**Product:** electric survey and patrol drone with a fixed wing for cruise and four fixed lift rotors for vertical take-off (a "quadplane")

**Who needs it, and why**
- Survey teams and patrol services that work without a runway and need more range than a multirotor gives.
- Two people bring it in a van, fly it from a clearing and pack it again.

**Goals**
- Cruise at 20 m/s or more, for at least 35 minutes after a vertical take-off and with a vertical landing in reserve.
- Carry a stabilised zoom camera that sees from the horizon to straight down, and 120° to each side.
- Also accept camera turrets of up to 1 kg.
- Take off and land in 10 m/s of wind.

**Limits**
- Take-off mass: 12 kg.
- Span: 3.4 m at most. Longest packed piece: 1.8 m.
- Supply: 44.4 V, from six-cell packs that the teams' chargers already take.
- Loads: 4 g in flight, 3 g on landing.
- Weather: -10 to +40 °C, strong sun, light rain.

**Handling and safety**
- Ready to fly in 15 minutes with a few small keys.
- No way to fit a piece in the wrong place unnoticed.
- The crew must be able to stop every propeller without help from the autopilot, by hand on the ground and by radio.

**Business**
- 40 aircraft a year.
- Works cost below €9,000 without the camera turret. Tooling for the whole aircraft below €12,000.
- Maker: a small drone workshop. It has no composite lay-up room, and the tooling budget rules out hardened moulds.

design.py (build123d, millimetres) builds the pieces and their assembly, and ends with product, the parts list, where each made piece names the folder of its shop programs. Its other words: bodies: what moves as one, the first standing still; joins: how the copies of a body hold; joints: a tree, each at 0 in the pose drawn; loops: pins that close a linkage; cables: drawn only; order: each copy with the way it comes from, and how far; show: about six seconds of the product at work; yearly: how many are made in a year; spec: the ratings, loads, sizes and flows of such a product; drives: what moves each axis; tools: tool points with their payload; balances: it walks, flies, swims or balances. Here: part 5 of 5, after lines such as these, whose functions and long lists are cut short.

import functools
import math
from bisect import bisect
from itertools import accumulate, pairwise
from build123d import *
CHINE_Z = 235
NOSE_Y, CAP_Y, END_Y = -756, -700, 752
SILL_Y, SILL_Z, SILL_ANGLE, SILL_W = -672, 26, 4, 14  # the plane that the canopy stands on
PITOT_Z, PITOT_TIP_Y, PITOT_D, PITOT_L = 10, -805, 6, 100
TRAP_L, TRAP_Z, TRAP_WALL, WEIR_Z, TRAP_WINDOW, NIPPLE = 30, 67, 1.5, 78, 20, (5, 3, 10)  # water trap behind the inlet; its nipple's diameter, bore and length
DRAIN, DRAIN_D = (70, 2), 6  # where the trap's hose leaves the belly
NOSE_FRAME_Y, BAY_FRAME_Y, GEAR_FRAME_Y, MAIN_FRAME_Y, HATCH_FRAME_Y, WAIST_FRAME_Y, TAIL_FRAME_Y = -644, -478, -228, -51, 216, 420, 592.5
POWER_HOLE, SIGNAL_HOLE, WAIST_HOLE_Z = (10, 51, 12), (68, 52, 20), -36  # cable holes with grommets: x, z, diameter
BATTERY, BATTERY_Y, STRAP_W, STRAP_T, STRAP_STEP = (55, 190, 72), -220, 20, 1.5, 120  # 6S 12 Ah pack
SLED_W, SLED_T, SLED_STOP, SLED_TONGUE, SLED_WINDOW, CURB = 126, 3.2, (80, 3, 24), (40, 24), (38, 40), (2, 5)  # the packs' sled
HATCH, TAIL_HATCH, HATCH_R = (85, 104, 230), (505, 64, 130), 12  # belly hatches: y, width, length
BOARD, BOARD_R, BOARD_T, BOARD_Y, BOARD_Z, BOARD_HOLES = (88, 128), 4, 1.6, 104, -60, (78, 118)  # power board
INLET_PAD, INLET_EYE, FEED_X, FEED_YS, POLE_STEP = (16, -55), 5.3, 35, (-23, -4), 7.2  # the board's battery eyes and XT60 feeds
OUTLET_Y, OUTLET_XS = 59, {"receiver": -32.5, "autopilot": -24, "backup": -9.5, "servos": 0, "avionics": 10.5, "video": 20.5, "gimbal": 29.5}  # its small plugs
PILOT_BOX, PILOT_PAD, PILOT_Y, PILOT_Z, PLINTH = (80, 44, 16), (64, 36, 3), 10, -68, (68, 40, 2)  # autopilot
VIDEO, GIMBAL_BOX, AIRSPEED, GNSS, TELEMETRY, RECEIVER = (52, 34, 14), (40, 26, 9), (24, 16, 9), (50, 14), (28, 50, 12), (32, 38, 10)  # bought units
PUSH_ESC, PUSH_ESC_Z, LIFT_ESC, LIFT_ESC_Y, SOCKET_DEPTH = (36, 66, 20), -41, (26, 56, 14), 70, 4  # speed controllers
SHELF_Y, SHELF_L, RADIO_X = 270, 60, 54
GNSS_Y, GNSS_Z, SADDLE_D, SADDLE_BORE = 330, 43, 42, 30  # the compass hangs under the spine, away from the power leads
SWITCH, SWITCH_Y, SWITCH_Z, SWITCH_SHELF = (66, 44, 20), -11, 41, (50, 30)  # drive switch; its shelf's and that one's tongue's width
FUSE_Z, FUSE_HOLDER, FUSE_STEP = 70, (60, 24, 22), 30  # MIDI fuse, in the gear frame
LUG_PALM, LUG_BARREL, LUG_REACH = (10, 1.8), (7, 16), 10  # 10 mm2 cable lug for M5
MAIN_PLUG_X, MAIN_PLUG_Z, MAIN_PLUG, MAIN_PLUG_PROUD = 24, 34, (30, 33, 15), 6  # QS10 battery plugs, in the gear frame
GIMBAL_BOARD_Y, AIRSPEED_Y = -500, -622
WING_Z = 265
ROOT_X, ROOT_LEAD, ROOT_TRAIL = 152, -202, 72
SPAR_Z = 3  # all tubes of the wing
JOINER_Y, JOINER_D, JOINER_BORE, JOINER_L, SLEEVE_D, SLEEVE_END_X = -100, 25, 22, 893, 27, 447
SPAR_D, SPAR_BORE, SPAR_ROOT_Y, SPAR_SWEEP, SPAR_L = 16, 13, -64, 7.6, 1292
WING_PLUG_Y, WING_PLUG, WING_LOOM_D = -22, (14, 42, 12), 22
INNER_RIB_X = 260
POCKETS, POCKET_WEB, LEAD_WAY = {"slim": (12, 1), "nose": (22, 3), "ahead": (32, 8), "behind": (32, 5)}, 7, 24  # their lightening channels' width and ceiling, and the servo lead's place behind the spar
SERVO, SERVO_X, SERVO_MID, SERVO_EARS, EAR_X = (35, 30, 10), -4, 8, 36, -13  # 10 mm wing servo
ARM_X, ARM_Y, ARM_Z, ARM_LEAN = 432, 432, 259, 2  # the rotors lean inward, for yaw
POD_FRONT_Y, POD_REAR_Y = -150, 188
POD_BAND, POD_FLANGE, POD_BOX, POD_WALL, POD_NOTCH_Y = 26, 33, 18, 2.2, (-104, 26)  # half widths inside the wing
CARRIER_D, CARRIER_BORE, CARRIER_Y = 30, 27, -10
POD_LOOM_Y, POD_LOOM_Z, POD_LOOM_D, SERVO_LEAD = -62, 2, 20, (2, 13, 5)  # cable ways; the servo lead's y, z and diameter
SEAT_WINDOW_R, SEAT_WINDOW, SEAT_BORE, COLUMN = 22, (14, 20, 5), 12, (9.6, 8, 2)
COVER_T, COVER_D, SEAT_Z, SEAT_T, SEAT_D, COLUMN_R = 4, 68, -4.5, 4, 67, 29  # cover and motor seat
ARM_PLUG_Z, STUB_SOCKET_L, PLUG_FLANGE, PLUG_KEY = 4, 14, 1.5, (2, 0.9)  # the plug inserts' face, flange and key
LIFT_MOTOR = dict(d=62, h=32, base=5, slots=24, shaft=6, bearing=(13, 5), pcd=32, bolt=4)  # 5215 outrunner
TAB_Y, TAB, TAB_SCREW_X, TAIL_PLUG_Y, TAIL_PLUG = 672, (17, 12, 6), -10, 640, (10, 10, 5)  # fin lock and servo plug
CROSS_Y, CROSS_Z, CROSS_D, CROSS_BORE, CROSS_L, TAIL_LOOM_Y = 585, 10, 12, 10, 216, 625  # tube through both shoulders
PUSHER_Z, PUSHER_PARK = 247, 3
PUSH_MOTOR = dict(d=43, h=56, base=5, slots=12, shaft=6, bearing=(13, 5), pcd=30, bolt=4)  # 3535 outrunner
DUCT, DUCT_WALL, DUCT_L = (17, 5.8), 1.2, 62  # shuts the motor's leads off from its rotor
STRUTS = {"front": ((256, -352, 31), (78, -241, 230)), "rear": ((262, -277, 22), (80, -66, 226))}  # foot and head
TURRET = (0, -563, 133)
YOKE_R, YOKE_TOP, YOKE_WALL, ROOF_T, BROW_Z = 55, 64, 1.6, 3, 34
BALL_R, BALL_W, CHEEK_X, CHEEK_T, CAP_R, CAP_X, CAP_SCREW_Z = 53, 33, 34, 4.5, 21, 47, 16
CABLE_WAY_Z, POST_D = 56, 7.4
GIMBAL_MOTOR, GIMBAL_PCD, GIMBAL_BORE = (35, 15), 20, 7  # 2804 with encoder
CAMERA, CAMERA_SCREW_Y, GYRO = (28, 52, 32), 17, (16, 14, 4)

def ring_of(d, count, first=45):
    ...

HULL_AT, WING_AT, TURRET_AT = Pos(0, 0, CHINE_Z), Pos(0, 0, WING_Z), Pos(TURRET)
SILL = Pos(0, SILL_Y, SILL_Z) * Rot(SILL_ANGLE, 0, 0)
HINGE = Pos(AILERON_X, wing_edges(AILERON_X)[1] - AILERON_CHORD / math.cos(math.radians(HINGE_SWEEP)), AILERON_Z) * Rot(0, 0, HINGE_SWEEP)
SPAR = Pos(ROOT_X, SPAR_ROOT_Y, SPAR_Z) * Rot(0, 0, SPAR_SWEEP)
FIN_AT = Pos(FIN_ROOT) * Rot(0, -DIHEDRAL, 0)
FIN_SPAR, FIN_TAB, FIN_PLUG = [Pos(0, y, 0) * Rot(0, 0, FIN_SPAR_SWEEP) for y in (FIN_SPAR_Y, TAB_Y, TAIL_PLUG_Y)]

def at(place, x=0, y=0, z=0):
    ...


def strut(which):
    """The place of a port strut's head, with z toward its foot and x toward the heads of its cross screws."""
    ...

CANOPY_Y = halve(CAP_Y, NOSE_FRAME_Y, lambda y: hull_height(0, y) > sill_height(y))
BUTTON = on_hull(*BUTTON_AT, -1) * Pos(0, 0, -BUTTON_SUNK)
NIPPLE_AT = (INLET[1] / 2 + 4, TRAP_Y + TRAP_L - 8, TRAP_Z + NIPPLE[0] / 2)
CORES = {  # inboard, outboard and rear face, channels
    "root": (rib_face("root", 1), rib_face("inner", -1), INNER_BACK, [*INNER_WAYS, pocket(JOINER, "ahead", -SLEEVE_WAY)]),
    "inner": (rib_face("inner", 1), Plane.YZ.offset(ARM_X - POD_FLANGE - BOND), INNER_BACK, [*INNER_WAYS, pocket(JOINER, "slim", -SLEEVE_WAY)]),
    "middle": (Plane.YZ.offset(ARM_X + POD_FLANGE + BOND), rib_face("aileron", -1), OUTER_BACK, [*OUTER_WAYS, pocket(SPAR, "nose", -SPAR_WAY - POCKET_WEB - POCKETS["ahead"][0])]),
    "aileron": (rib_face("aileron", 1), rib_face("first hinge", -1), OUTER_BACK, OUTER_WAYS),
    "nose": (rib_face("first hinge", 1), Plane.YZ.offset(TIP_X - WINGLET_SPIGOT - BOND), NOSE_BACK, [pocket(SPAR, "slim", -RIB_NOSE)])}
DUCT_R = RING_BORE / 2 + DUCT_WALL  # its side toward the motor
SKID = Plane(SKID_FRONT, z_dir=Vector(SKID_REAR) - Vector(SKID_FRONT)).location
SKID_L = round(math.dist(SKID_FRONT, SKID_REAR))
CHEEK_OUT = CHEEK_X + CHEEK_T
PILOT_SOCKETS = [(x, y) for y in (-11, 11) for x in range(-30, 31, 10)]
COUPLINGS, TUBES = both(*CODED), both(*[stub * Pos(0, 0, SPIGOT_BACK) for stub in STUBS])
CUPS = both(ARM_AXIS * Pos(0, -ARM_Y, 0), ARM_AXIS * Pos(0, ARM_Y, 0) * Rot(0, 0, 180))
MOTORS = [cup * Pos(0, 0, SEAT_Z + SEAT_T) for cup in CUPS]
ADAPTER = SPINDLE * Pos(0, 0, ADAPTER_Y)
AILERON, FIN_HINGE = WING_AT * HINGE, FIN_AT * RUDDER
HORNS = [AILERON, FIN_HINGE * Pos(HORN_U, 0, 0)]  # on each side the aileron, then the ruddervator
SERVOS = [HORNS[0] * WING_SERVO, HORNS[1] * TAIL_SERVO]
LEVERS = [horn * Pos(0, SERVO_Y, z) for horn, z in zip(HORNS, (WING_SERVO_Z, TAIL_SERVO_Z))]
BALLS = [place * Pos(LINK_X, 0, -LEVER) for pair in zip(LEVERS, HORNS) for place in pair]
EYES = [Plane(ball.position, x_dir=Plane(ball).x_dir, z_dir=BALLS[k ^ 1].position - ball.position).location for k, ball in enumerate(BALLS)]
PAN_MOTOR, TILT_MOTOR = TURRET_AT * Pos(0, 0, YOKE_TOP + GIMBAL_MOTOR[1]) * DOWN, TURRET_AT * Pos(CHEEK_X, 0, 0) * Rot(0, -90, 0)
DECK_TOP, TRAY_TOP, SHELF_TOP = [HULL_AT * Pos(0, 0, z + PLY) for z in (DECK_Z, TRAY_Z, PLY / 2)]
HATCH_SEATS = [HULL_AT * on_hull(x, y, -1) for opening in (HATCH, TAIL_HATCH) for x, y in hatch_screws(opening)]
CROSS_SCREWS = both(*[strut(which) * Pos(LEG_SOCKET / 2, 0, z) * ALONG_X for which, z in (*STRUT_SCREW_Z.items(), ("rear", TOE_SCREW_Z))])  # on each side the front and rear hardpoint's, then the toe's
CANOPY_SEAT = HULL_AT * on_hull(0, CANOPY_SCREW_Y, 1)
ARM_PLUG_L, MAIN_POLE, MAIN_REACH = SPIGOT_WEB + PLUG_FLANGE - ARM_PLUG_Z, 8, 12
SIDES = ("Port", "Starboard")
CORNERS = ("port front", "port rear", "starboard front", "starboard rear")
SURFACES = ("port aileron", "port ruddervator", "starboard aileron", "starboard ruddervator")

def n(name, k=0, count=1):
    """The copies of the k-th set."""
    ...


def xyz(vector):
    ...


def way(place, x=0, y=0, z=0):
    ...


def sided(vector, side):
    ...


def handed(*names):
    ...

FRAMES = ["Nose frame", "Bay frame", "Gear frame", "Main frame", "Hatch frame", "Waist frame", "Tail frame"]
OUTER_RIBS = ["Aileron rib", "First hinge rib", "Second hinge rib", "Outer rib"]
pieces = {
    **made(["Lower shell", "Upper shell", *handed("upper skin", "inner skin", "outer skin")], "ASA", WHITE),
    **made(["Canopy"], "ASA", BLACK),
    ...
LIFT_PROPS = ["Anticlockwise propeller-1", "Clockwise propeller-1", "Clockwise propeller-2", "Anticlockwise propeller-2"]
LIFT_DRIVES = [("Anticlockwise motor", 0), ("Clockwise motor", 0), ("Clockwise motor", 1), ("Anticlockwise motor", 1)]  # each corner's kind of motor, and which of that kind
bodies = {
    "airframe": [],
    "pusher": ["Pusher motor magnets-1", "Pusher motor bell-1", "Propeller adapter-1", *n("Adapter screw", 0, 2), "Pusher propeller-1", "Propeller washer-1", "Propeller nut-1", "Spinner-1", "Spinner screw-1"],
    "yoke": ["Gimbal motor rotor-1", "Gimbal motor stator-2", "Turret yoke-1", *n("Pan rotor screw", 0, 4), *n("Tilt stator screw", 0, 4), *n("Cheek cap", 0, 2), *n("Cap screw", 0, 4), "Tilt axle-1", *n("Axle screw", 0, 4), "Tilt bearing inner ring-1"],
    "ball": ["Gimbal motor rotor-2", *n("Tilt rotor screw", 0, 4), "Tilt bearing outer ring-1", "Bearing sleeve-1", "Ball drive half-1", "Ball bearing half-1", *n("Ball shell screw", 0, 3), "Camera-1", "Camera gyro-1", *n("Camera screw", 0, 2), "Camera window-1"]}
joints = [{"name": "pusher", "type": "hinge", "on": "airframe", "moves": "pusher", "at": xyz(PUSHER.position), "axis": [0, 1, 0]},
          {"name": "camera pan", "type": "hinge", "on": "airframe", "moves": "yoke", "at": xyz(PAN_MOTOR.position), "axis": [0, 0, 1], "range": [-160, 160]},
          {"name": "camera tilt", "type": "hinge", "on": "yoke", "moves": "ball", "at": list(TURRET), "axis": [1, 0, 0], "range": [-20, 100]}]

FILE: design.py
# A lift motor gives 0.048 N m an ampere: 0.85 N m and 35 N of thrust in the hover at 5,500 rpm, 1.6 N m and 65 N at 7,500 rpm. Four give 1.85 times the weight, which is 140 N with the harness.
# The pusher gives 12 N in the cruise at 22 m/s, and has 23 N there at 8,000 rpm. An aileron asks 0.13 N m of its servo at 30 m/s.
drives = [{"joint": "pusher", "by": ["Pusher motor stator-1", "Pusher motor magnets-1"], "rated": 0.8, "peak": 1.2, "speed": 48000},
          *[{"joint": joint, "by": n("Gimbal motor stator", k) + n("Gimbal motor rotor", k), "rated": 0.04, "peak": 0.1, "speed": 90} for k, joint in enumerate(("camera pan", "camera tilt"))]]
loops = []
for k, corner in enumerate(CORNERS):
    rotor, (kind, nth) = f"{corner} rotor", LIFT_DRIVES[k]
    bodies[rotor] = [*n(f"{kind} magnets", nth), *n(f"{kind} bell", nth), LIFT_PROPS[k], *n("Propeller plate", k), *n("Propeller screw", k, 2)]
    joints.append({"name": rotor, "type": "hinge", "on": "airframe", "moves": rotor, "at": xyz(MOTORS[k].position), "axis": xyz(way(MOTORS[k], z=1))})
    drives.append({"joint": rotor, "by": n(f"{kind} stator", nth) + n(f"{kind} magnets", nth), "rated": 0.9, "peak": 1.6, "speed": 45000})
for k, surface in enumerate(SURFACES):
    side, tail = divmod(k, 2)
    axis, limit = sided(way(HORNS[tail], 1) * (-1 if side else 1), side), 25 if tail else 20
    ends = [n("Link ball", 2 * k + end) + n("Link screw", 2 * k + end) + n("Link nut", 2 * k + end) for end in (0, 1)]
    bodies[f"{surface} servo"] = n("Servo arm", k) + ends[0]
    bodies[f"{surface} pushrod"] = n("Pushrod", k) + n("Pushrod nut", k, 2) + n("Ball link", k, 2)
    bodies[surface] = ends[1] + (n(f"{SIDES[side]} ruddervator") if tail else n("Aileron half", side, 2) + n("Aileron horn", side) + n("Horn dowel", side))
    for name, on, place, span in ((f"{surface} servo", "airframe", LEVERS[tail], limit), (f"{surface} pushrod", f"{surface} servo", BALLS[2 * tail], limit + 1), (surface, "airframe", HORNS[tail], limit)):
        joints.append({"name": name, "type": "hinge", "on": on, "moves": name, "at": sided(place.position, side), "axis": axis, "range": [-span, span]})
    loops.append({"between": [f"{surface} pushrod", surface], "at": sided(BALLS[2 * tail + 1].position, side), "axis": axis})
    drives.append({"joint": f"{surface} servo", "by": n("Servo", k) + n("Servo arm", k), "rated": 0.35, "peak": 1, "speed": 400})


def joined(how, one, *others):
    """One copy with each of the others; a name without a number is its first copy."""
    one, *others = [name if name[-1].isdigit() else f"{name}-1" for name in (one, *others)]
    return [[one, other, how] for other in others]


joins = [
    *joined("glue", "Lower shell", "Upper shell", "Nose cap", "Tail ring", "Hatch rim", "Tail hatch rim", *FRAMES, *handed("seam strip")),
    *joined("glue", "Upper shell", "Nose cap", "Tail ring", "Sill", "Air scoop", "Spine inlet", "Compass bracket", *FRAMES[2:], *handed("seam strip", "root fairing", "strake", "shoulder")),
    *[join for longeron, strip in zip(n("Longeron", 0, 2), handed("seam strip")) for join in joined("glue", longeron, strip, *FRAMES, "Radio shelf")],
    *joined("glue", "Battery tray", *FRAMES[1:4], "Trim rail"), *joined("glue", "Battery sled", "Battery pad"), *joined("glue", "Gear frame", "Main fuse", *n("Main plug", 0, 2)), *joined("glue", "Switch shelf", "Main frame", "Drive switch"),
    *joined("glue", "Turret deck", *FRAMES[:2], "Gimbal controller", "Airspeed sensor"), *joined("glue", "Camera", "Camera gyro"),
    *joined("glue", "Radio shelf", "Video link", "Telemetry radio", "Control receiver"), *joined("glue", "Compass bracket", "Satellite receiver"), *joined("glue", "Tail hatch", "Pusher controller"),
    *joined("glue", "Pitot bush", "Nose cap", "Pitot tube"), *joined("glue", "Canopy", "Canopy tongue"), *joined("glue", "Gear frame", "Canopy ledge"), *joined("glue", "Autopilot pad", "Avionics hatch", "Autopilot"),
    *joined("glue", "Centre sleeve", *handed("root fairing")), *joined("glue", "Tie tube", "Upper shell", *handed("root fairing")), *joined("glue", "Tail cross tube", *handed("shoulder")),
    *joined("press", "Canopy ledge", "Canopy insert"), *joined("press", "Hatch rim", *n("Hatch insert", 0, 4)), *joined("press", "Tail hatch rim", *n("Hatch insert", 1, 4)),
    *joined("press", "Avionics hatch", *n("Board insert", 0, 4)), *joined("press", "Tail ring", *n("Ring insert", 0, 4)),
    *[join for strap in n("Battery strap", 0, 2) for join in joined("tie", strap, "Battery sled", *n("Battery", 0, 2))],
    *joined("snap", "Gear frame", *n("Loom grommet", 0, 2)), *joined("snap", "Main frame", *n("Power grommet", 0, 2), *n("Loom grommet", 1, 2)), *joined("snap", "Waist frame", "Loom grommet-5"),
    *joined("glue", "Gimbal plate", "Cable bush"), *joined("glue", "Camera window", "Ball drive half", "Ball bearing half"), *joined("glue", "Bearing sleeve", "Ball bearing half", "Tilt bearing outer ring"), *joined("glue", "Tilt axle", "Tilt bearing inner ring")]
for k, side in enumerate(SIDES):
    ribs = [n(name, k)[0] for name in ("Root rib", "Inner rib", *OUTER_RIBS)]
    pod, spar, rear_spar, toe = f"{side} arm pod", *n("Wing spar", k), *n("Rear spar", k), f"{side} toe"
    cores = [f"{side} {bay} core" for bay in CORES]
    joins += [
        *joined("press", *n("Main plug", k), *n("Battery socket", k)), *joined("glue", f"{side} root fairing", f"{side} strake", *n("Wing socket", k)), *joined("glue", *n("Spar socket", k), spar, ribs[0]),
        *joined("glue", spar, pod, *ribs, f"{side} winglet"), *joined("glue", *n("Wing sleeve", k), pod, *ribs[:2]), *joined("glue", *n("Incidence pin", k), *ribs[:2]), *joined("glue", ribs[0], *n("Wing plug", k)),
        *joined("glue", f"{side} upper skin", pod, *ribs, *cores, rear_spar, f"{side} winglet", f"{side} inner skin", f"{side} outer skin"), *joined("glue", f"{side} inner skin", pod, *ribs[:2], *cores[:2]),
        *joined("glue", f"{side} outer skin", pod, *ribs[2:], *cores[2:], rear_spar, f"{side} winglet", f"{side} servo frame"), *joined("glue", rear_spar, *ribs[2:], *n("Hinge lug", k, 2)),
        *[join for rib_name, pair in zip(ribs, (cores[:1], cores[:2], cores[2:4], cores[3:])) for join in joined("glue", rib_name, *pair)],
        *joined("glue", *n("Hinge lug", 2 * k), ribs[3]), *joined("glue", *n("Hinge lug", 2 * k + 1), ribs[4]), *joined("glue", *n("Aileron horn", k), *n("Aileron half", k, 2), *n("Horn dowel", k)),
        *joined("glue", pod, *n("Carrier tube", k), *n("Arm socket", 2 * k)), *joined("glue", *n("Carrier tube", k), *n("Arm socket", 2 * k + 1)),
        *joined("glue", f"{side} fin", *n("Fin spar", k), *n("Fin plug", k)), *joined("press", f"{side} fin", *n("Fin insert", k)), *joined("glue", f"{side} shoulder", *n("Tail socket", k)),
        *joined("press", f"{side} front hardpoint", *n("Hardpoint insert", k, 4), *n("Strut insert", 3 * k)), *joined("press", f"{side} rear hardpoint", *n("Hardpoint insert", k + 2, 4), *n("Strut insert", 3 * k + 1)),
        *joined("glue", f"{side} front hardpoint", "Gear frame", "Lower shell"), *joined("glue", f"{side} rear hardpoint", "Main frame", "Lower shell"),
        *joined("glue", toe, *n("Front strut", k), *n("Skid", k)), *joined("press", toe, *n("Strut insert", 3 * k + 2)), *joined("press", *n("Skid", k), *n("Skid end", k))]
ARM_TUBES = ["Front arm-1", "Rear arm-1", "Front arm-2", "Rear arm-2"]
for k, tube in enumerate(ARM_TUBES):
    joins += [*joined("glue", tube, *n("Arm spigot", k), *n("Motor cup", k)), *joined("glue", *n("Arm socket", k), *n("Stub socket", k)), *joined("press", *n("Arm socket", k), *n("Arm dowel", k), *n("Stub pin", k)),
              *joined("glue", *n("Arm spigot", k), *n("Arm plug", k)), *joined("press", *n("Arm spigot", k), *n("Tube pin", k)), *joined("glue", *n("Motor cup", k), *n("Lift controller", k))]


def put(names, side=None, travel=40, **more):
    names = [name if name[-1].isdigit() or name[0] == "@" else f"{name}-1" for name in ([names] if isinstance(names, str) else names)]
    return {"put": names, **({"from": xyz(Vector(side).normalized()), "travel": travel} if side is not None else {}), **more}


def group(name, *steps):
    return {"group": name, "steps": list(steps)}


UP, BELOW, AHEAD, BEHIND, PORT, STARBOARD = (0, 0, 1), (0, 0, -1), (0, -1, 0), (0, 1, 0), (1, 0, 0), (-1, 0, 0)
OUTBOARD = (PORT, STARBOARD)


def motor_parts(name, k=0):
    return [*n(f"{name} base", k), *n(f"{name} stator", k), *n(f"{name} bearing", k, 2), *n(f"{name} magnets", k), *n(f"{name} bell", k)]


def strut_insert(k):
    return put(n("Strut insert", k), way(CROSS_SCREWS[k], z=-1), 10)


def gear_frame_steps(frame_name, k, *fittings):
    """The front (k = 0) or rear hardpoints on their frame."""
    names = handed(f"{list(STRUTS)[k]} hardpoint")
    steps = [group(name, put(name), put(n("Hardpoint insert", 2 * k + side, 4), BEHIND, 10), strut_insert(3 * side + k)) for side, name in enumerate(names)]
    return [*steps, group(frame_name, put(frame_name), *[put(f"@{name}", AHEAD) for name in names], put(n("Hardpoint screw", k, 8) + n("Loom grommet", k, 2), BEHIND, 15), *fittings)]


def servo_steps(k):
    """The groups of one servo drive, and the steps that fit them."""
    side, tail = divmod(k, 2)
    below, along = sided(way(SERVOS[tail], z=-1), side), sided(way(SERVOS[tail], 1), side)
    rod_way = way(EYES[2 * tail], z=1)
    groups = [group(f"{SURFACES[k]} servo", put(n("Servo lid", k)), put(n("Servo", k) + n("Servo arm", k), Vector(below) * -1), put(n("Servo screw", k, 2), along, 30)),
              group(f"{SURFACES[k]} pushrod", put(n("Pushrod", k)), *[put(names, sided(rod_way * sign, side), 15) for end, sign in ((0, -1), (1, 1))
                                                                      for names in (n("Pushrod nut", 2 * k + end), n("Ball link", 2 * k + end) + n("Link ball", 2 * k + end))])]
    return groups, [put(f"@{SURFACES[k]} servo", below), put(n("Lid screw", k, 4), below, 15), put(f"@{SURFACES[k]} pushrod", along, 20), put(n("Link screw", k, 2), along, 15), put(n("Link nut", k, 2), Vector(along) * -1, 8)]


def wing_steps(k):
    side, (groups, fitting) = SIDES[k], servo_steps(2 * k)
    tip, root, hinge, aft = sided(way(SPAR, 1), k), sided(way(SPAR, -1), k), sided(way(HINGE, 1), k), sided(way(HINGE, y=1), k)
    sockets = [group(f"{CORNERS[c]} socket", put(n("Arm socket", c)), put(n("Stub pin", c), way(COUPLINGS[c], z=-1), 40), put(n("Arm dowel", c) + n("Stub socket", c) + n("Collar ring", c), way(COUPLINGS[c], z=1), 30))
               for c in (2 * k, 2 * k + 1)]
    return [*groups, *sockets,
            group(f"{side} aileron", put(n("Aileron half", 2 * k)), put(n("Horn dowel", k), hinge, 15), put(n("Aileron horn", k), hinge, 15), put(n("Aileron half", 2 * k + 1), hinge, 15)),
            group(f"{side} outer skin", put(f"{side} outer skin"), put(f"{side} servo frame", UP)),
            group(f"{side} wing", put(f"{side} arm pod"), put(n("Carrier tube", k), BEHIND, 210), put(n("Wing spar", k), root, 1300),
                  put(f"{side} inner core", UP), put(n("Inner rib", k), root, 130), put(f"{side} root core", UP), put(n("Spar socket", k), root, 20), put(n("Root rib", k), root, 20),
                  put(n("Wing sleeve", k), OUTBOARD[1 - k], 310), put(n("Incidence pin", k), OUTBOARD[1 - k], 120), put(n("Wing plug", k), OUTBOARD[1 - k], 25),
                  put(f"{side} middle core", UP), put(n("Aileron rib", k), tip, 900), put(f"{side} aileron core", UP), *[put(n(name, k), tip, 900) for name in OUTER_RIBS[1:3]],
                  put(n("Rear spar", k), aft, 60), put(n("Outer rib", k), tip, 160), put(f"{side} nose core", UP), put(n("Hinge lug", k, 2), aft, 50), put(f"{side} winglet", tip, 40),
                  put(f"{side} inner skin", BELOW, 60), put(f"@{side} outer skin", BELOW, 60), put(f"{side} upper skin", UP, 60),
                  put(f"@{side} aileron", aft, 60), put(n("Aileron shaft", k), hinge, 790), put(n("Shaft screw", k), BELOW, 15), *fitting, put(f"@{CORNERS[2 * k]} socket", AHEAD, 50), put(f"@{CORNERS[2 * k + 1]} socket", BEHIND, 50))]


def fin_steps(k):
    side, (groups, fitting) = SIDES[k], servo_steps(2 * k + 1)
    root = sided(way(FIN_AT * FIN_SPAR, -1), k)
    return [*groups, group(f"{side} fin", put(f"{side} fin"), put(n("Fin insert", k), sided(way(FIN_AT, z=-1), k), 10), put(n("Fin spar", k), root, 240), put(n("Fin plug", k), root, 20),
                           put(f"{side} ruddervator", sided(way(FIN_HINGE, y=1), k), 60), put(n("Hinge pin", k), sided(way(FIN_HINGE, -1), k), 310), *fitting)]


def arm_steps(k):
    out, up = way(COUPLINGS[k], z=1), way(CUPS[k], z=1)
    return [group(f"{CORNERS[k]} motor", put(n("Motor seat", k)), put(motor_parts(*LIFT_DRIVES[k]), up), put(n("Lift motor screw", k, 4), -up, 15)),
            group(f"{CORNERS[k]} arm", put(n("Arm spigot", k)), put(n("Tube pin", k), way(COUPLINGS[k], y=-1), 12), put(n("Arm seal", k), -out, 15), put(n("Arm plug", k), out, 55),
                  put(ARM_TUBES[k], out), put(n("Arm collar", k), out, 190), put(n("Motor cup", k), out), put(n("Lift controller", k), path=[xyz(out * LIFT_ESC_Y), xyz(up * 40)]),
                  put(f"@{CORNERS[k]} motor", up), put(n("Cup cover", k), -up, 25), put(n("Cover screw", k, 4), -up, 25))]


CANOPY_PIVOT = at(HULL_AT * SILL, 0, CANOPY_Y - SILL_Y, 0)
SLED_DROP_Y = BAY_FRAME_Y + 5 + SLED_TONGUE[1] + SLED_STOP[1] + BATTERY[1] / 2
order = [
    *gear_frame_steps("Gear frame", 0, put(["Main fuse", *n("Main plug", 0, 2)], BEHIND)), *gear_frame_steps("Main frame", 1, put(n("Power grommet", 0, 2), BEHIND, 15), put("Switch shelf", BEHIND, 10), put("Drive switch", UP, 20)),
    group("canopy ledge", put("Canopy ledge"), put("Canopy insert", way(CANOPY_SEAT, z=1), 15)),
    group("deck", put("Turret deck"), put(["Gimbal controller", "Airspeed sensor", *n("Gimbal damper", 0, 4)], UP, 20), put(n("Damper screw", 0, 4), BELOW, 15), put("Gimbal plate", UP, 20), put([*n("Gimbal plate screw", 0, 4), "Cable bush"], UP, 15)),
    group("skeleton", put("Battery tray"), put("Trim rail", BELOW, 10), put("@Gear frame", BEHIND, 240), put("@Main frame", BEHIND, 80), put("@canopy ledge", AHEAD), put("Bay frame", AHEAD), put("@deck", AHEAD), put("Nose frame", AHEAD),
          put("Longeron-1", PORT, 80), put(FRAMES[4:], STARBOARD, 60), put("Longeron-2", STARBOARD, 80), put("Loom grommet-5", BEHIND, 15), put("Radio shelf", UP, 100),
          *[put(strip, OUTBOARD[k]) for k, strip in enumerate(handed("seam strip"))], put(["Video link", "Telemetry radio", "Control receiver"], UP, 100)),
    *[group(rim, put(rim), *[put(n("Hatch insert", k), way(HATCH_SEATS[k], z=1), 10) for k in range(first, first + 4)]) for rim, first in (("Hatch rim", 0), ("Tail hatch rim", 4))],
    group("nose", put("Nose cap"), put("Pitot bush", AHEAD), put("Pitot tube", AHEAD, 70), put("Arming button", way(BUTTON, z=1), 30), put("Button nut", way(BUTTON, z=-1), 15)),
    group("tail ring", put("Tail ring"), put(n("Ring insert", 0, 4), BEHIND, 10)),
    group("compass", put("Compass bracket"), put("Satellite receiver", BELOW, 20)),
    group("upper shell", put("Upper shell"), put(["Spine inlet", "@compass"], BELOW, 110)),
    put("Lower shell"), put("@Hatch rim", UP, 100), put("@Tail hatch rim", UP, 100), put("@skeleton", UP, 120), put("@nose", UP, 70), put("@tail ring", UP, 50), put("@upper shell", UP, 120), put("Sill", UP, 80), put("Air scoop", UP),
    put("Centre sleeve", PORT, 280), put("Tie tube", PORT, 240), put("Tail cross tube", PORT, 200)]
for k, side in enumerate(SIDES):
    front, rear = [sided(way(strut(which), z=1), k) for which in STRUTS]
    order += [put(f"{side} root fairing", OUTBOARD[k], 90), put(f"{side} strake", OUTBOARD[k], 60), put(n("Wing socket", k), OUTBOARD[k], 25),
              put(f"{side} shoulder", OUTBOARD[k], 100), put(n("Tail socket", k), sided(way(FIN_AT * FIN_SPAR, 1), k), 20),
              group(f"{side} leg", put(f"{side} toe"), strut_insert(3 * k + 2), put(n("Front strut", k), Vector(front) * -1, 60), put(n("Skid", k), way(SKID, z=1), 60), put(n("Skid end", k), way(SKID, z=1), 20)),
              put(f"@{side} leg", front, 80), put(n("Rear strut", k), rear, 370), *[put(n("Strut screw", c), way(CROSS_SCREWS[c], z=1)) for c in range(3 * k, 3 * k + 3)]]
order += [
    group("board", put("Power board"), put(n("Cable lug", 0, 2), UP, 20), put(n("Lug screw", 0, 2), UP, 20), put(n("Lug washer", 0, 2), BELOW, 15), put(n("Lug nut", 0, 2), BELOW, 15)),
    group("tail hatch", put("Tail hatch"), put("Pusher controller", UP, 20)), put("@tail hatch", BELOW, 50),
    group("avionics", put("Avionics hatch"), put([*n("Board insert", 0, 4), "Autopilot pad"], UP, 30), put("Autopilot", UP, 30), put("@board", UP, 30), put(n("Board screw", 0, 4), UP, 15)),
    put("@avionics", BELOW, 60), *[put(n("Hatch screw", k), way(seat, z=1), 15) for k, seat in enumerate(HATCH_SEATS)],
    group("pusher", put("Pusher mount"), put(motor_parts("Pusher motor"), AHEAD), put(n("Pusher motor screw", 0, 4), BEHIND, 15)),
    put("@pusher", BEHIND, 80), put(n("Mount screw", 0, 4), BEHIND, 15), put("Propeller adapter", BEHIND, 20), *[put(n("Adapter screw", k), way(ADAPTER, y=sign), 15) for k, sign in enumerate((1, -1))],
    group("drive half", put("Ball drive half"), put(["Gimbal motor stator-2", "Gimbal motor rotor-2"], PORT, 25), put(n("Tilt rotor screw", 0, 4), STARBOARD, 25)),
    group("ball", put("Ball bearing half"), put("Bearing sleeve", STARBOARD, 15), put(["Tilt bearing inner ring", "Tilt bearing outer ring"], STARBOARD, 15), put("Camera", PORT, 25), put(n("Camera screw", 0, 2), STARBOARD, 30), put("Camera gyro", PORT, 25),
          put("@drive half", PORT, 25), put(n("Ball shell screw", 0, 3), STARBOARD, 45), put("Camera window", AHEAD, 10)),
    group("turret", put("Turret yoke"), put(["Gimbal motor stator-1", "Gimbal motor rotor-1"], UP, 20), put(n("Pan rotor screw", 0, 4), BELOW, 20), put("@ball", BELOW, 120), put(n("Tilt stator screw", 0, 4), PORT, 30),
          put("Tilt axle", STARBOARD, 30), put(n("Axle screw", 0, 4), STARBOARD, 25), *[step for k in (0, 1) for step in (put(n("Cheek cap", k), OUTBOARD[k], 25), put(n("Cap screw", k, 2), OUTBOARD[k], 25))]),
    put("@turret", BELOW, 70), put(n("Pan stator screw", 0, 4), UP, 15), put("Wing joiner", PORT, 620)]
for k, side in enumerate(SIDES):
    order += [*wing_steps(k), put(f"@{side} wing", OUTBOARD[k], 320), put(n("Wing lock screw", k), BELOW, 30),
              *fin_steps(k), put(f"@{side} fin", sided(way(FIN_AT * FIN_SPAR, 1), k), 45), put(n("Fin lock screw", k), sided(way(FIN_AT, z=-1), k), 15)]
for k, corner in enumerate(CORNERS):
    order += [*arm_steps(k), put(f"@{corner} arm", way(COUPLINGS[k], z=1), 30)]
order += [
    group("batteries", put("Battery sled"), put("Battery pad", UP), put("Battery-1", UP), put("Battery-2", UP), put(n("Battery strap", 0, 2), in_place="tied")),
    put("@batteries", path=[[0, SLED_DROP_Y - BATTERY_Y, 0], [0, 0, 170]]), put("Sled screw", UP, 15), put(n("Battery socket", 0, 2), path=[[0, -20, 0], [0, 0, 80]]),
    group("canopy", put("Canopy"), put("Canopy tongue", way(SILL, z=-1), 30)),
    put("@canopy", turn={"at": xyz(CANOPY_PIVOT), "axis": [1, 0, 0], "angle": 1}, path=[xyz(way(SILL * Rot(1, 0, 0), y=5.5)), [0, 0, 80]]), put("Canopy screw", way(CANOPY_SEAT, z=1), 15),
    put("Pusher propeller", BEHIND), put("Propeller washer", BEHIND, 25), put("Propeller nut", BEHIND, 25), put("Spinner", BEHIND), put("Spinner screw", BEHIND, 25)]
for k, prop in enumerate(LIFT_PROPS):
    up = way(CUPS[k], z=1)
    order += [put(prop, up, 20), put(n("Propeller plate", k), up, 10), put(n("Propeller screw", k, 2), up, 25)]


def cable(d, finish, corners, on=()):
    """Runs straight from corner to corner, and bends round each; on names the body at each corner, if it isn't the airframe."""
    points, on = [Vector(p) for p in corners], [*on, *["airframe"] * len(corners)]
    heads, lengths = zip(*[((b - a).normalized(), (b - a).length) for a, b in pairwise(points)])
    turns = [0, *(math.tan(math.radians(a.get_angle(b)) / 2) for a, b in pairwise(heads)), 0]
    through = [(on[0], points[0], heads[0])]
    for k in range(1, len(heads)):
        reach = turns[k] * min(8 * d, *(0.97 * lengths[i] / (turns[i] + turns[i + 1] + 1e-9) for i in (k - 1, k)))
        through += [(on[k], points[k] - heads[k - 1] * reach, heads[k - 1]), (on[k], points[k] + heads[k] * reach, heads[k])][:1 + (reach > 0.5)]
    through.append((on[len(heads)], points[-1], heads[-1]))
    return {"d": d, "finish": finish, "through": [[body, xyz(point), xyz(head)] for body, point, head in through]}


def loom(wires, corners, on=(), up=UP):
    """Wires side by side along one route; each has its diameter, its finish, and its place across and up at the start."""
    points, runs = [Vector(p) for p in corners], []
    heads = [(b - a).normalized() for a, b in pairwise(points)]
    beside = heads[0].cross(Vector(AHEAD if up == UP and abs(heads[0].Z) > 0.9 else up)).normalized()
    for d, finish, aside, above in wires:
        shift = beside * aside + beside.cross(heads[0]) * above
        run = [points[0] + shift]
        for point, a, b in zip(points[1:], heads, [*heads[1:], heads[-1]]):
            shift -= a * (shift.dot(a + b) / a.dot(a + b))
            run.append(point + shift)
            shift -= b * shift.dot(b)
        runs.append(cable(d, finish, run, on))
    return runs


def mirrored(runs):
    return [{**run, "through": [[body, sided(point, 1), sided(head, 1)] for body, point, head in run["through"]]} for run in runs]


def rising(start, z):
    return [start, (start[0], start[1], z)]


def board_pad(x, y, above=0):
    return x, BOARD_Y + y, CHINE_Z + BOARD_Z + BOARD_T + above


def pilot_socket(k):
    x, y = PILOT_SOCKETS[k]
    return x, PILOT_Y + y, CHINE_Z + PILOT_Z + PILOT_PAD[2] + PILOT_BOX[2] - SOCKET_DEPTH


def unit_socket(x, y, z, size, facing, straight=16):
    """The last two corners of a lead into the socket of a boxed unit that stands at x, y, z; facing is 1 if the socket looks aft."""
    return [(x, y + facing * (size[1] / 2 + ahead), z + size[2] / 2) for ahead in (straight, -SOCKET_DEPTH)]


def lead_way(x):
    """The servo lead's channel behind the spar."""
    return at(WING_AT * SPAR, x, LEAD_WAY, 2)


def local(place, *points):
    return [at(place, *point) for point in points]


def through_waist(x, z):
    return [(x, WAIST_FRAME_Y + y, CHINE_Z + WAIST_HOLE_Z + z) for y in (-20, 12)]


def beside_batteries(side, x, z):
    """Forward through two frames' upper holes, over the joiner, and along the canopy's sill outside the sled; x and z count from the holes' middle."""
    level = CHINE_Z + SIGNAL_HOLE[1] + z
    way_ahead = [(SIGNAL_HOLE[0], MAIN_FRAME_Y + 14, level), (SIGNAL_HOLE[0], GEAR_FRAME_Y - 14, level), (80, -300, 256 + z), (76, -455, 246 + z), (58, BAY_FRAME_Y + 6, 244 + z)]
    return [(side * (across_x + x), y, height) for across_x, y, height in way_ahead]


def outlet(name, z):
    return rising(board_pad(OUTLET_XS[name], OUTLET_Y, OUTLET_H), z)


def switch_socket(k):
    """The last two corners of a lead into the drive switch's starboard side; k counts from the front."""
    return [(-SWITCH[1] / 2 - out, SWITCH_Y + (k - 1) * (SWITCH[0] - 8) / 3, SWITCH_LEVEL) for out in (16 + 5 * k, -SOCKET_DEPTH)]


RED, DARK, GREY, BLUE = "red rubber", "black rubber", "grey rubber", "blue rubber"
MAIN_D, FEED_D, PHASE_D, LEAD_D, FINE_D = 6.3, 4.4, 3.5, 1.3, 0.9  # silicone wire of 10, 4, 2.5, 0.35 and 0.08 mm2
BULLET_D, BULLET_L = 5.4, 24  # a motor's bullet plug, mated and in its sleeve
FEED = [(FEED_D, RED, -FEED_D / 2, 0), (FEED_D, DARK, FEED_D / 2, 0)]
ARM_FEED = [*FEED, (LEAD_D, GREY, -LEAD_D / 2, 2.4), (LEAD_D, BLUE, LEAD_D / 2, 2.4)]  # with the throttle's signal and its return
PAIR = [(LEAD_D, RED, -LEAD_D / 2, 0), (LEAD_D, DARK, LEAD_D / 2, 0)]
LEAD = [*PAIR, (LEAD_D, GREY, 0, 0.9 * LEAD_D)]  # supply, return and signal
BUS = [*LEAD, (LEAD_D, BLUE, 0, -0.9 * LEAD_D)]  # supply, return and two signals
WING_LEAD = [*BUS, *[(LEAD_D, GREY, side * 1.5 * LEAD_D, 0) for side in (-1, 1)]]  # the aileron's servo, two lift controllers' signals, and their return
CAMERA_LEAD = [(FINE_D, finish, aside * FINE_D / LEAD_D, above * FINE_D / LEAD_D) for _, finish, aside, above in BUS]
MOTOR_LEAD = [(FINE_D, finish, *spot) for finish, spot in zip((RED, DARK, BLUE, RED, DARK, GREY), ring_of(2 * FINE_D, 6, 0))]  # three phases and the encoder
PLUG_Z, STUB_Y, PLUG_BACK, POD_Z, UNDER_SPAR = WING_Z + SPAR_Z, STUB_SOCKET_L - ARM_PLUG_Z, WING_PLUG[0], WING_Z + POD_LOOM_Z, 256.8
SHELF_LEVEL, DECK_LEVEL, PLUG_LEVEL, SWITCH_LEVEL = at(SHELF_TOP).Z, at(DECK_TOP).Z, CHINE_Z + MAIN_PLUG_Z, CHINE_Z + SWITCH_Z + SWITCH[2] / 2
XT60_H, OUTLET_H, ESC_Z, ESC_ENDS = 16, 7, CHINE_Z + PUSH_ESC_Z + 7, (TAIL_HATCH[0] - PUSH_ESC[1] / 2, TAIL_HATCH[0] + PUSH_ESC[1] / 2)

PLUG_FACE_Y, SERVO_END, DUCT_Z, UNDER_SEAT = GEAR_FRAME_Y - MAIN_PLUG_PROUD, SERVO_X - SERVO[0], PUSHER_Z - DUCT_R - DUCT[1] / 2, -10.5
SERVICE_LOOPS = ([(52, 112, 226), (52, 152, 228), (82, 152, 234), (72, 20, 250)], [(37, 136, 244), (68, 136, 248), (58, 20, 252)])  # slack to lower the avionics hatch


def phases(d, step):
    return [(d, finish, k * step, 0) for k, finish in enumerate((RED, DARK, BLUE), -1)]


# Supply rails
#   44.4 V   two 6S 12 Ah packs (180 A) in series through a 150 A fuse, on QS10 anti-spark plugs (180 A). 54 A in the hover, 11 A in the cruise, 168 A for seconds.
#            It passes the drive switch (200 A) and the board's shunts; five XT60, each behind a 40 A fuse, feed four lift controllers (in the cups' necks, 35 A each) and the pusher's (28 A), and each of these its motor's three phases.
#            The board's step-down converters are fed ahead of the switch, by its outlet fused at 5 A, and through a cut-off that keeps surges over 55 V from them.
#   7.4 V    two fused converters of 4 A each, joined by diodes: to the autopilot's servo rail, and from there with their signals to the four servos.
#   5 V      fused converter, 3 A, and on the autopilot's second input a converter from the 7.4 V rail: the autopilot, and through it the satellite receiver, the telemetry radio and the airspeed sensor.
#            The control receiver has a fused converter of its own, 0.5 A, so that the stop channel outlives the autopilot.
#   12 V     fused converter, 3 A: the video link, and the gimbal controller, which drives both gimbal motors, reads their encoders and the gyro on the camera, feeds the camera and passes its video to the link.
# The drive switch conducts only while the latching button in the nose is in, and opens on the control receiver's stop channel. Either cuts all five drives without the autopilot; servos, autopilot and radios stay on.
# The small plugs on the leads' ends at boards and boxed units, the twist of the feeds, the aerials and the cable ties are not drawn
port_cables = [
    *[run for y, slack, aside in zip(FEED_YS, SERVICE_LOOPS, (1, -1))
      for run in loom(FEED, [*rising(board_pad(FEED_X, y, XT60_H), slack[0][2] - 4), *slack, *[(x, WING_PLUG_Y + aside * 5, PLUG_Z) for x in (65 + 6 * aside, ROOT_X - PLUG_BACK)]], up=PORT)],
    *loom(WING_LEAD, [*rising(pilot_socket(6), 238), (30, 55, 240), (46, 55, 242), (46, 4, 252), *[(x, WING_PLUG_Y, PLUG_Z + 4.5) for x in (46, ROOT_X - PLUG_BACK)]]),
    *loom(ARM_FEED, [(ROOT_X + PLUG_BACK, WING_PLUG_Y - 10, PLUG_Z), (INNER_RIB_X + 6, -26, PLUG_Z - 1), (298, -33, UNDER_SPAR), (370, POD_LOOM_Y - 4.6, UNDER_SPAR), (400, POD_LOOM_Y - 4.6, POD_Z - 1), (ARM_X, POD_LOOM_Y - 4.6, POD_Z - 1),
                     (ARM_X, -84, 247), (ARM_X, -104, 249), (ARM_X, -122, 254), (ARM_X, POD_FRONT_Y + STUB_Y, ARM_Z - 2)]),
    *loom(ARM_FEED, [(ROOT_X + PLUG_BACK, WING_PLUG_Y + 10, PLUG_Z), (INNER_RIB_X + 20, -11, PLUG_Z - 1), (320, -28, UNDER_SPAR + 0.3), (378, POD_LOOM_Y + 4.6, UNDER_SPAR - 0.3), (404, POD_LOOM_Y + 4.6, POD_Z - 1), (ARM_X, POD_LOOM_Y + 4.6, POD_Z - 1),
                     (ARM_X, -38, 250), (ARM_X, -20, 251), (ARM_X, CARRIER_Y + 20, ARM_Z), (ARM_X, POD_REAR_Y - STUB_Y, ARM_Z)]),
    *loom(LEAD, [(ROOT_X + PLUG_BACK, WING_PLUG_Y, PLUG_Z + 4), (INNER_RIB_X - 15, 0, PLUG_Z + 4), (INNER_RIB_X + 15, SERVO_LEAD[0], PLUG_Z + 4),
                 *[(ARM_X + x, SERVO_LEAD[0], WING_Z + SERVO_LEAD[1]) for x in (-40, POD_BOX + 4)], lead_way(318), lead_way(730), *local(SERVOS[0], (SERVO_END - 23, SERVO_MID, 2.5), (SERVO_END, SERVO_MID, 2.5))]),
    *loom(LEAD, [*rising(pilot_socket(13), 222), (20, HATCH_FRAME_Y, 222), (14, 310, 196), *through_waist(3.5, 3), (34, 456, 210), (30, CROSS_Y - 25, 222), *[(x, TAIL_LOOM_Y, CHINE_Z + CROSS_Z) for x in (30, 95)],
                 *local(FIN_AT * FIN_PLUG, (-28, 0, 0), (-TAIL_PLUG[0], 0, 0))]),
    *loom(LEAD, [*local(FIN_AT * FIN_PLUG, (TAIL_PLUG[0], 0, 0), (TAIL_PLUG[0] + 8, 0, 0)), *local(SERVOS[1], (SERVO_END - 10, 0, 2.5), (SERVO_END, 0, 2.5))])]
for k in (0, 1):  # with a cup's cover off, its bullet plugs lie open under the motor's seat
    esc_end, winding = LIFT_ESC_Y - LIFT_ESC[1] / 2, SEAT_Z + SEAT_T + LIFT_MOTOR["base"] + 1.5
    port_cables += [*loom(ARM_FEED, [at(COUPLINGS[k], z=ARM_PLUG_Z + ARM_PLUG_L), at(CUPS[k], y=esc_end + LIFT_ESC[1])]),
                    *loom(phases(PHASE_D, BULLET_D), local(CUPS[k], (0, esc_end, -5), (0, esc_end - 3, -5), (0, 25, UNDER_SEAT), (0, -SEAT_WINDOW_R, UNDER_SEAT), (0, -SEAT_WINDOW_R, winding))),
                    *loom(phases(BULLET_D, BULLET_D), local(CUPS[k], (0, -4, UNDER_SEAT), (0, BULLET_L - 4, UNDER_SEAT)))]
cables = port_cables + mirrored(port_cables)
for side, pole in ((1, RED), (-1, DARK)):
    pack_y, plug_back = BATTERY_Y - BATTERY[1] / 2, PLUG_FACE_Y + MAIN_PLUG[0]
    loop = [(pack_y, PLUG_LEVEL - 42), (pack_y - 60, PLUG_LEVEL - 42), (pack_y - 60, PLUG_LEVEL), (PLUG_FACE_Y - MAIN_PLUG[0], PLUG_LEVEL)]  # long enough for each of the sled's places
    lug = board_pad(side * INLET_PAD[0], INLET_PAD[1] - LUG_REACH, LUG_BARREL[1])
    cables += [*[cable(MAIN_D, finish, [(side * MAIN_PLUG_X + x, y, z) for y, z in loop]) for finish, x in ((RED, MAIN_POLE), (DARK, -MAIN_POLE))],
               cable(MAIN_D, BLUE, [*[(side * (MAIN_PLUG_X - MAIN_POLE), plug_back + y, PLUG_LEVEL) for y in (0, 22)],  # through the fuse to the other pack
                                    *[(side * FUSE_STEP / 2, y, PLUG_LEVEL + 40) for y in (plug_back + 22, GEAR_FRAME_Y + FUSE_HOLDER[2] / 2)]]),
               cable(MAIN_D, pole, [*[(side * (MAIN_PLUG_X + MAIN_POLE), plug_back + y, PLUG_LEVEL) for y in (0, 26)], *[(side * POWER_HOLE[0], y, SWITCH_LEVEL) for y in (JOINER_Y - 35, SWITCH_Y - SWITCH[0] / 2)]]),
               cable(MAIN_D, pole, [*[(side * POWER_HOLE[0], y, SWITCH_LEVEL) for y in (SWITCH_Y + SWITCH[0] / 2, 100)], (lug[0], 100, 244), *rising(lug, 244)[::-1]])]
cables += [  # the pusher's feed keeps to the belly, 90 under the compass; its controller's leads are looped, so that the tail hatch comes down 100
    *loom(FEED, [*rising(board_pad(0, FEED_YS[1], XT60_H), 222), (0, HATCH_FRAME_Y - 10, 222), (0, 290, 190), *through_waist(0, -2), (22, 468, 240), (22, 502, 262), (-22, 502, 262), (-22, 440, 246),
                 *[(-10, y, ESC_Z) for y in (440, ESC_ENDS[0])]]),
    *loom(PAIR, [*rising(pilot_socket(11), 228), (0, HATCH_FRAME_Y, 228), (0, 300, 197), *through_waist(0, 4), (0, 470, 252), (10, 500, 244), (13, 458, 226), *[(13, y, ESC_Z) for y in (458, ESC_ENDS[0])]]),
    *loom(phases(PHASE_D, BULLET_D), [(0, ESC_ENDS[1], ESC_Z), *[(0, y, z) for y, z in ((556, ESC_Z), (556, 228), (522, 228), (522, 260), (TAIL_FRAME_Y + 20, 260), (665, DUCT_Z), (END_Y - PUSH_MOTOR["base"], DUCT_Z))]]),
    *loom(phases(BULLET_D, BULLET_D), [(0, y, 260) for y in (550, 550 + BULLET_L)]),
    *[run for wires, name, k in ((BUS, "autopilot", 8), (PAIR, "backup", 9), (PAIR, "servos", 10)) for run in loom(wires, [*outlet(name, 212), *[(-7, y, 212) for y in (BOARD_Y + 16, PILOT_Y + 26)], *rising(pilot_socket(k), 212)[::-1]])],
    *loom(PAIR, [*outlet("avionics", 234), (-40, 150, 262), (-44, 60, 284), *switch_socket(2)]),
    *loom(PAIR, [*unit_socket(-RADIO_X - 8, SHELF_Y, SHELF_LEVEL, RECEIVER, -1)[::-1], (-50, 180, 270), (-50, 40, 290), (-50, SWITCH_Y, SWITCH_LEVEL), switch_socket(1)[1]]),  # the stop channel
    *loom(BUS, [*switch_socket(0)[::-1], (-62, MAIN_FRAME_Y + 21, SWITCH_LEVEL), *beside_batteries(-1, -2.5, 0), (-58, TURRET[1], 236), (-26, NOSE_FRAME_Y + 10, 226), *local(HULL_AT * BUTTON, (0, 0, -28), (0, 0, -16))]),
    *loom(BUS, [*rising(pilot_socket(3), 234), (0, 130, 234), *[(0, y, CHINE_Z + GNSS_Z + 5) for y in (SHELF_Y, GNSS_Y - GNSS[0] / 2)]]),
    *[run for wires, k, x, size in ((BUS, 12, RADIO_X, TELEMETRY), (PAIR, 1, 8 - RADIO_X, RECEIVER)) for run in loom(wires, [*rising(pilot_socket(k), 232), (x / 2, 170, 234), *unit_socket(x, SHELF_Y, SHELF_LEVEL, size, -1)])],
    *loom(PAIR, [*outlet("video", 226), *unit_socket(-11, SHELF_Y, SHELF_LEVEL, VIDEO, -1)]),
    *loom(PAIR, [*outlet("receiver", 226), *unit_socket(-RADIO_X, SHELF_Y, SHELF_LEVEL, RECEIVER, -1)]),  # the control receiver's own supply
    *loom(PAIR, [*unit_socket(11, SHELF_Y, SHELF_LEVEL, VIDEO, -1)[::-1], (56, 60, 286), *beside_batteries(1, -2.5, 0), (20, BAY_FRAME_Y + 8, 226), *unit_socket(0, GIMBAL_BOARD_Y, DECK_LEVEL, GIMBAL_BOX, 1, 12)]),  # video
    *loom(PAIR, [*outlet("gimbal", 256), (62, 60, 286), *beside_batteries(1, 2.5, 0), (34, BAY_FRAME_Y + 5, 222), *unit_socket(11, GIMBAL_BOARD_Y, DECK_LEVEL, GIMBAL_BOX, 1, 12)]),
    *loom(PAIR, [*rising(pilot_socket(2), 232), (-36, 50, 256), (-62, 50, 290), *beside_batteries(-1, 1, 3.5), (-34, BAY_FRAME_Y + 5, 222), *unit_socket(-11, GIMBAL_BOARD_Y, DECK_LEVEL, GIMBAL_BOX, 1, 12)]),
    *loom(BUS, [*rising(pilot_socket(4), 236), (-36, 44, 250), (-66, 44, 284), *beside_batteries(-1, 2, -2), (-52, GIMBAL_BOARD_Y, 240), (-24, TURRET[1] - 10, 228), *unit_socket(0, AIRSPEED_Y, DECK_LEVEL, AIRSPEED, 1)]),
    *loom([(3, "clear", x, 0) for x in (-1.5, 1.5)], [*[(0, y, CHINE_Z + PITOT_Z) for y in (PITOT_TIP_Y + PITOT_L, CAP_Y + 15)], *[(0, y, DECK_LEVEL + 5) for y in (NOSE_FRAME_Y - 10, AIRSPEED_Y - AIRSPEED[1] / 2)]]),  # the pitot's two hoses
    cable(DRAIN_D, "clear", [*local(HULL_AT * Pos(NIPPLE_AT), (NIPPLE[2], 0, 0), (NIPPLE[2] + 18, 0, 0)), (56, DRAIN[1], 276), (88, DRAIN[1], 264), (86, DRAIN[1], 212), *rising((*DRAIN, 162), 190)[::-1]]),  # the water trap's hose
    *loom(MOTOR_LEAD, [*[(0, GIMBAL_BOARD_Y - GIMBAL_BOX[1] / 2 - y, DECK_LEVEL + 5) for y in (0, 15)], *local(PAN_MOTOR, *[(0, -GIMBAL_MOTOR[0] / 2 - y, 2) for y in (8, 0)])])]
GYRO_Z = (CAMERA[2] + GYRO[2]) / 2
for wires, side, (shaft_x, aside), ends, body in (  # down the hollow pan shaft, where they twist, to the tilt motor, the camera and its gyro
        (MOTOR_LEAD, 1, (1.4, -0.8), [(CHEEK_X, -0.8, 0)], "yoke"), (CAMERA_LEAD, -1, (1.4, -0.8), [(CAMERA[0] / 2, -0.8, 0)], "ball"),
        (CAMERA_LEAD, -1, (0, 1.8), [(19, 1.8, 0), (19, 1.8, GYRO_Z), (GYRO[0] / 2, 1.8, GYRO_Z)], "ball")):
    turret_way = [(shaft_x, 0, YOKE_TOP + 32), (shaft_x, 0, CABLE_WAY_Z), (CAP_X - 3, 0, CABLE_WAY_Z), (CAP_X - 1, 8, 30), (CAP_X, 7, 10), (CAP_X, 0, 0), (CHEEK_OUT, 0, 0)]
    start = [(side * (8 + 2 * aside), GIMBAL_BOARD_Y - GIMBAL_BOX[1] / 2 - y, DECK_LEVEL + 5) for y in (0, 11)]
    cables += loom(wires, [*start, *local(TURRET_AT, (side * (4 + aside), 23, YOKE_TOP + 32), *[(side * x, y + aside, z) for x, y, z in turret_way], *[(side * x, y, z) for x, y, z in ends])],
                   ["airframe"] * 4 + ["yoke"] * 6 + [body] * len(ends))


def rotors(turns):
    return {f"{corner} rotor": 360 * turns * hand for corner, hand in zip(CORNERS, (1, -1, -1, 1))}


def controls(roll, pitch):
    return {"port aileron servo": roll, "starboard aileron servo": -roll, "port ruddervator servo": pitch, "starboard ruddervator servo": pitch}


# full thrust of each motor, each wing's lift at 4 g, and a landing at 3 g
loads = [*[{"on": n("Motor seat", k)[0], "newtons": 65, "way": list(UP)} for k in range(4)], {"on": "Pusher mount-1", "newtons": 45, "way": list(AHEAD)},
         *[{"on": n("Wing spar", k)[0], "newtons": 200, "way": list(UP), "at": sided(at(WING_AT * SPAR, 0.44 * SPAR_L), k)} for k in (0, 1)],
         *[{"on": n("Skid", k)[0], "newtons": 212, "way": list(UP), "at": sided(at(SKID, z=0.6 * SKID_L), k)} for k in (0, 1)]]

product = {
    "name": "VTOL quadplane survey drone", "yearly": 40, "balances": True,
    "pieces": pieces, "bodies": bodies, "joins": joins, "joints": joints, "loops": loops, "drives": drives, "order": order, "cables": cables,
    "tools": [{"on": "Gimbal plate-1", "at": list(TURRET), "payload_kg": 1}, {"on": "Camera-1", "at": list(TURRET), "payload_kg": 0.1}],  # the heaviest turret, and a heavier camera in this one
    "show": [{"move": {**rotors(3), "camera tilt": 80}, "seconds": 1.5, "steady": True},
             {"move": {**rotors(6), "pusher": 1080, "camera pan": 90, "camera tilt": 40, **controls(20, -25)}, "seconds": 1.5, "steady": True},
             {"move": {**rotors(7), "pusher": 2520, "camera pan": -90, **controls(-20, 25)}, "seconds": 2, "steady": True},
             {"move": {"pusher": 3600, "camera pan": 0, "camera tilt": 0, **controls(0, 0)}, "seconds": 1, "steady": True}],
    "spec": {"grams": 12000, "size": [3000, None, None], "volts": 44.4, "loads": loads},
}
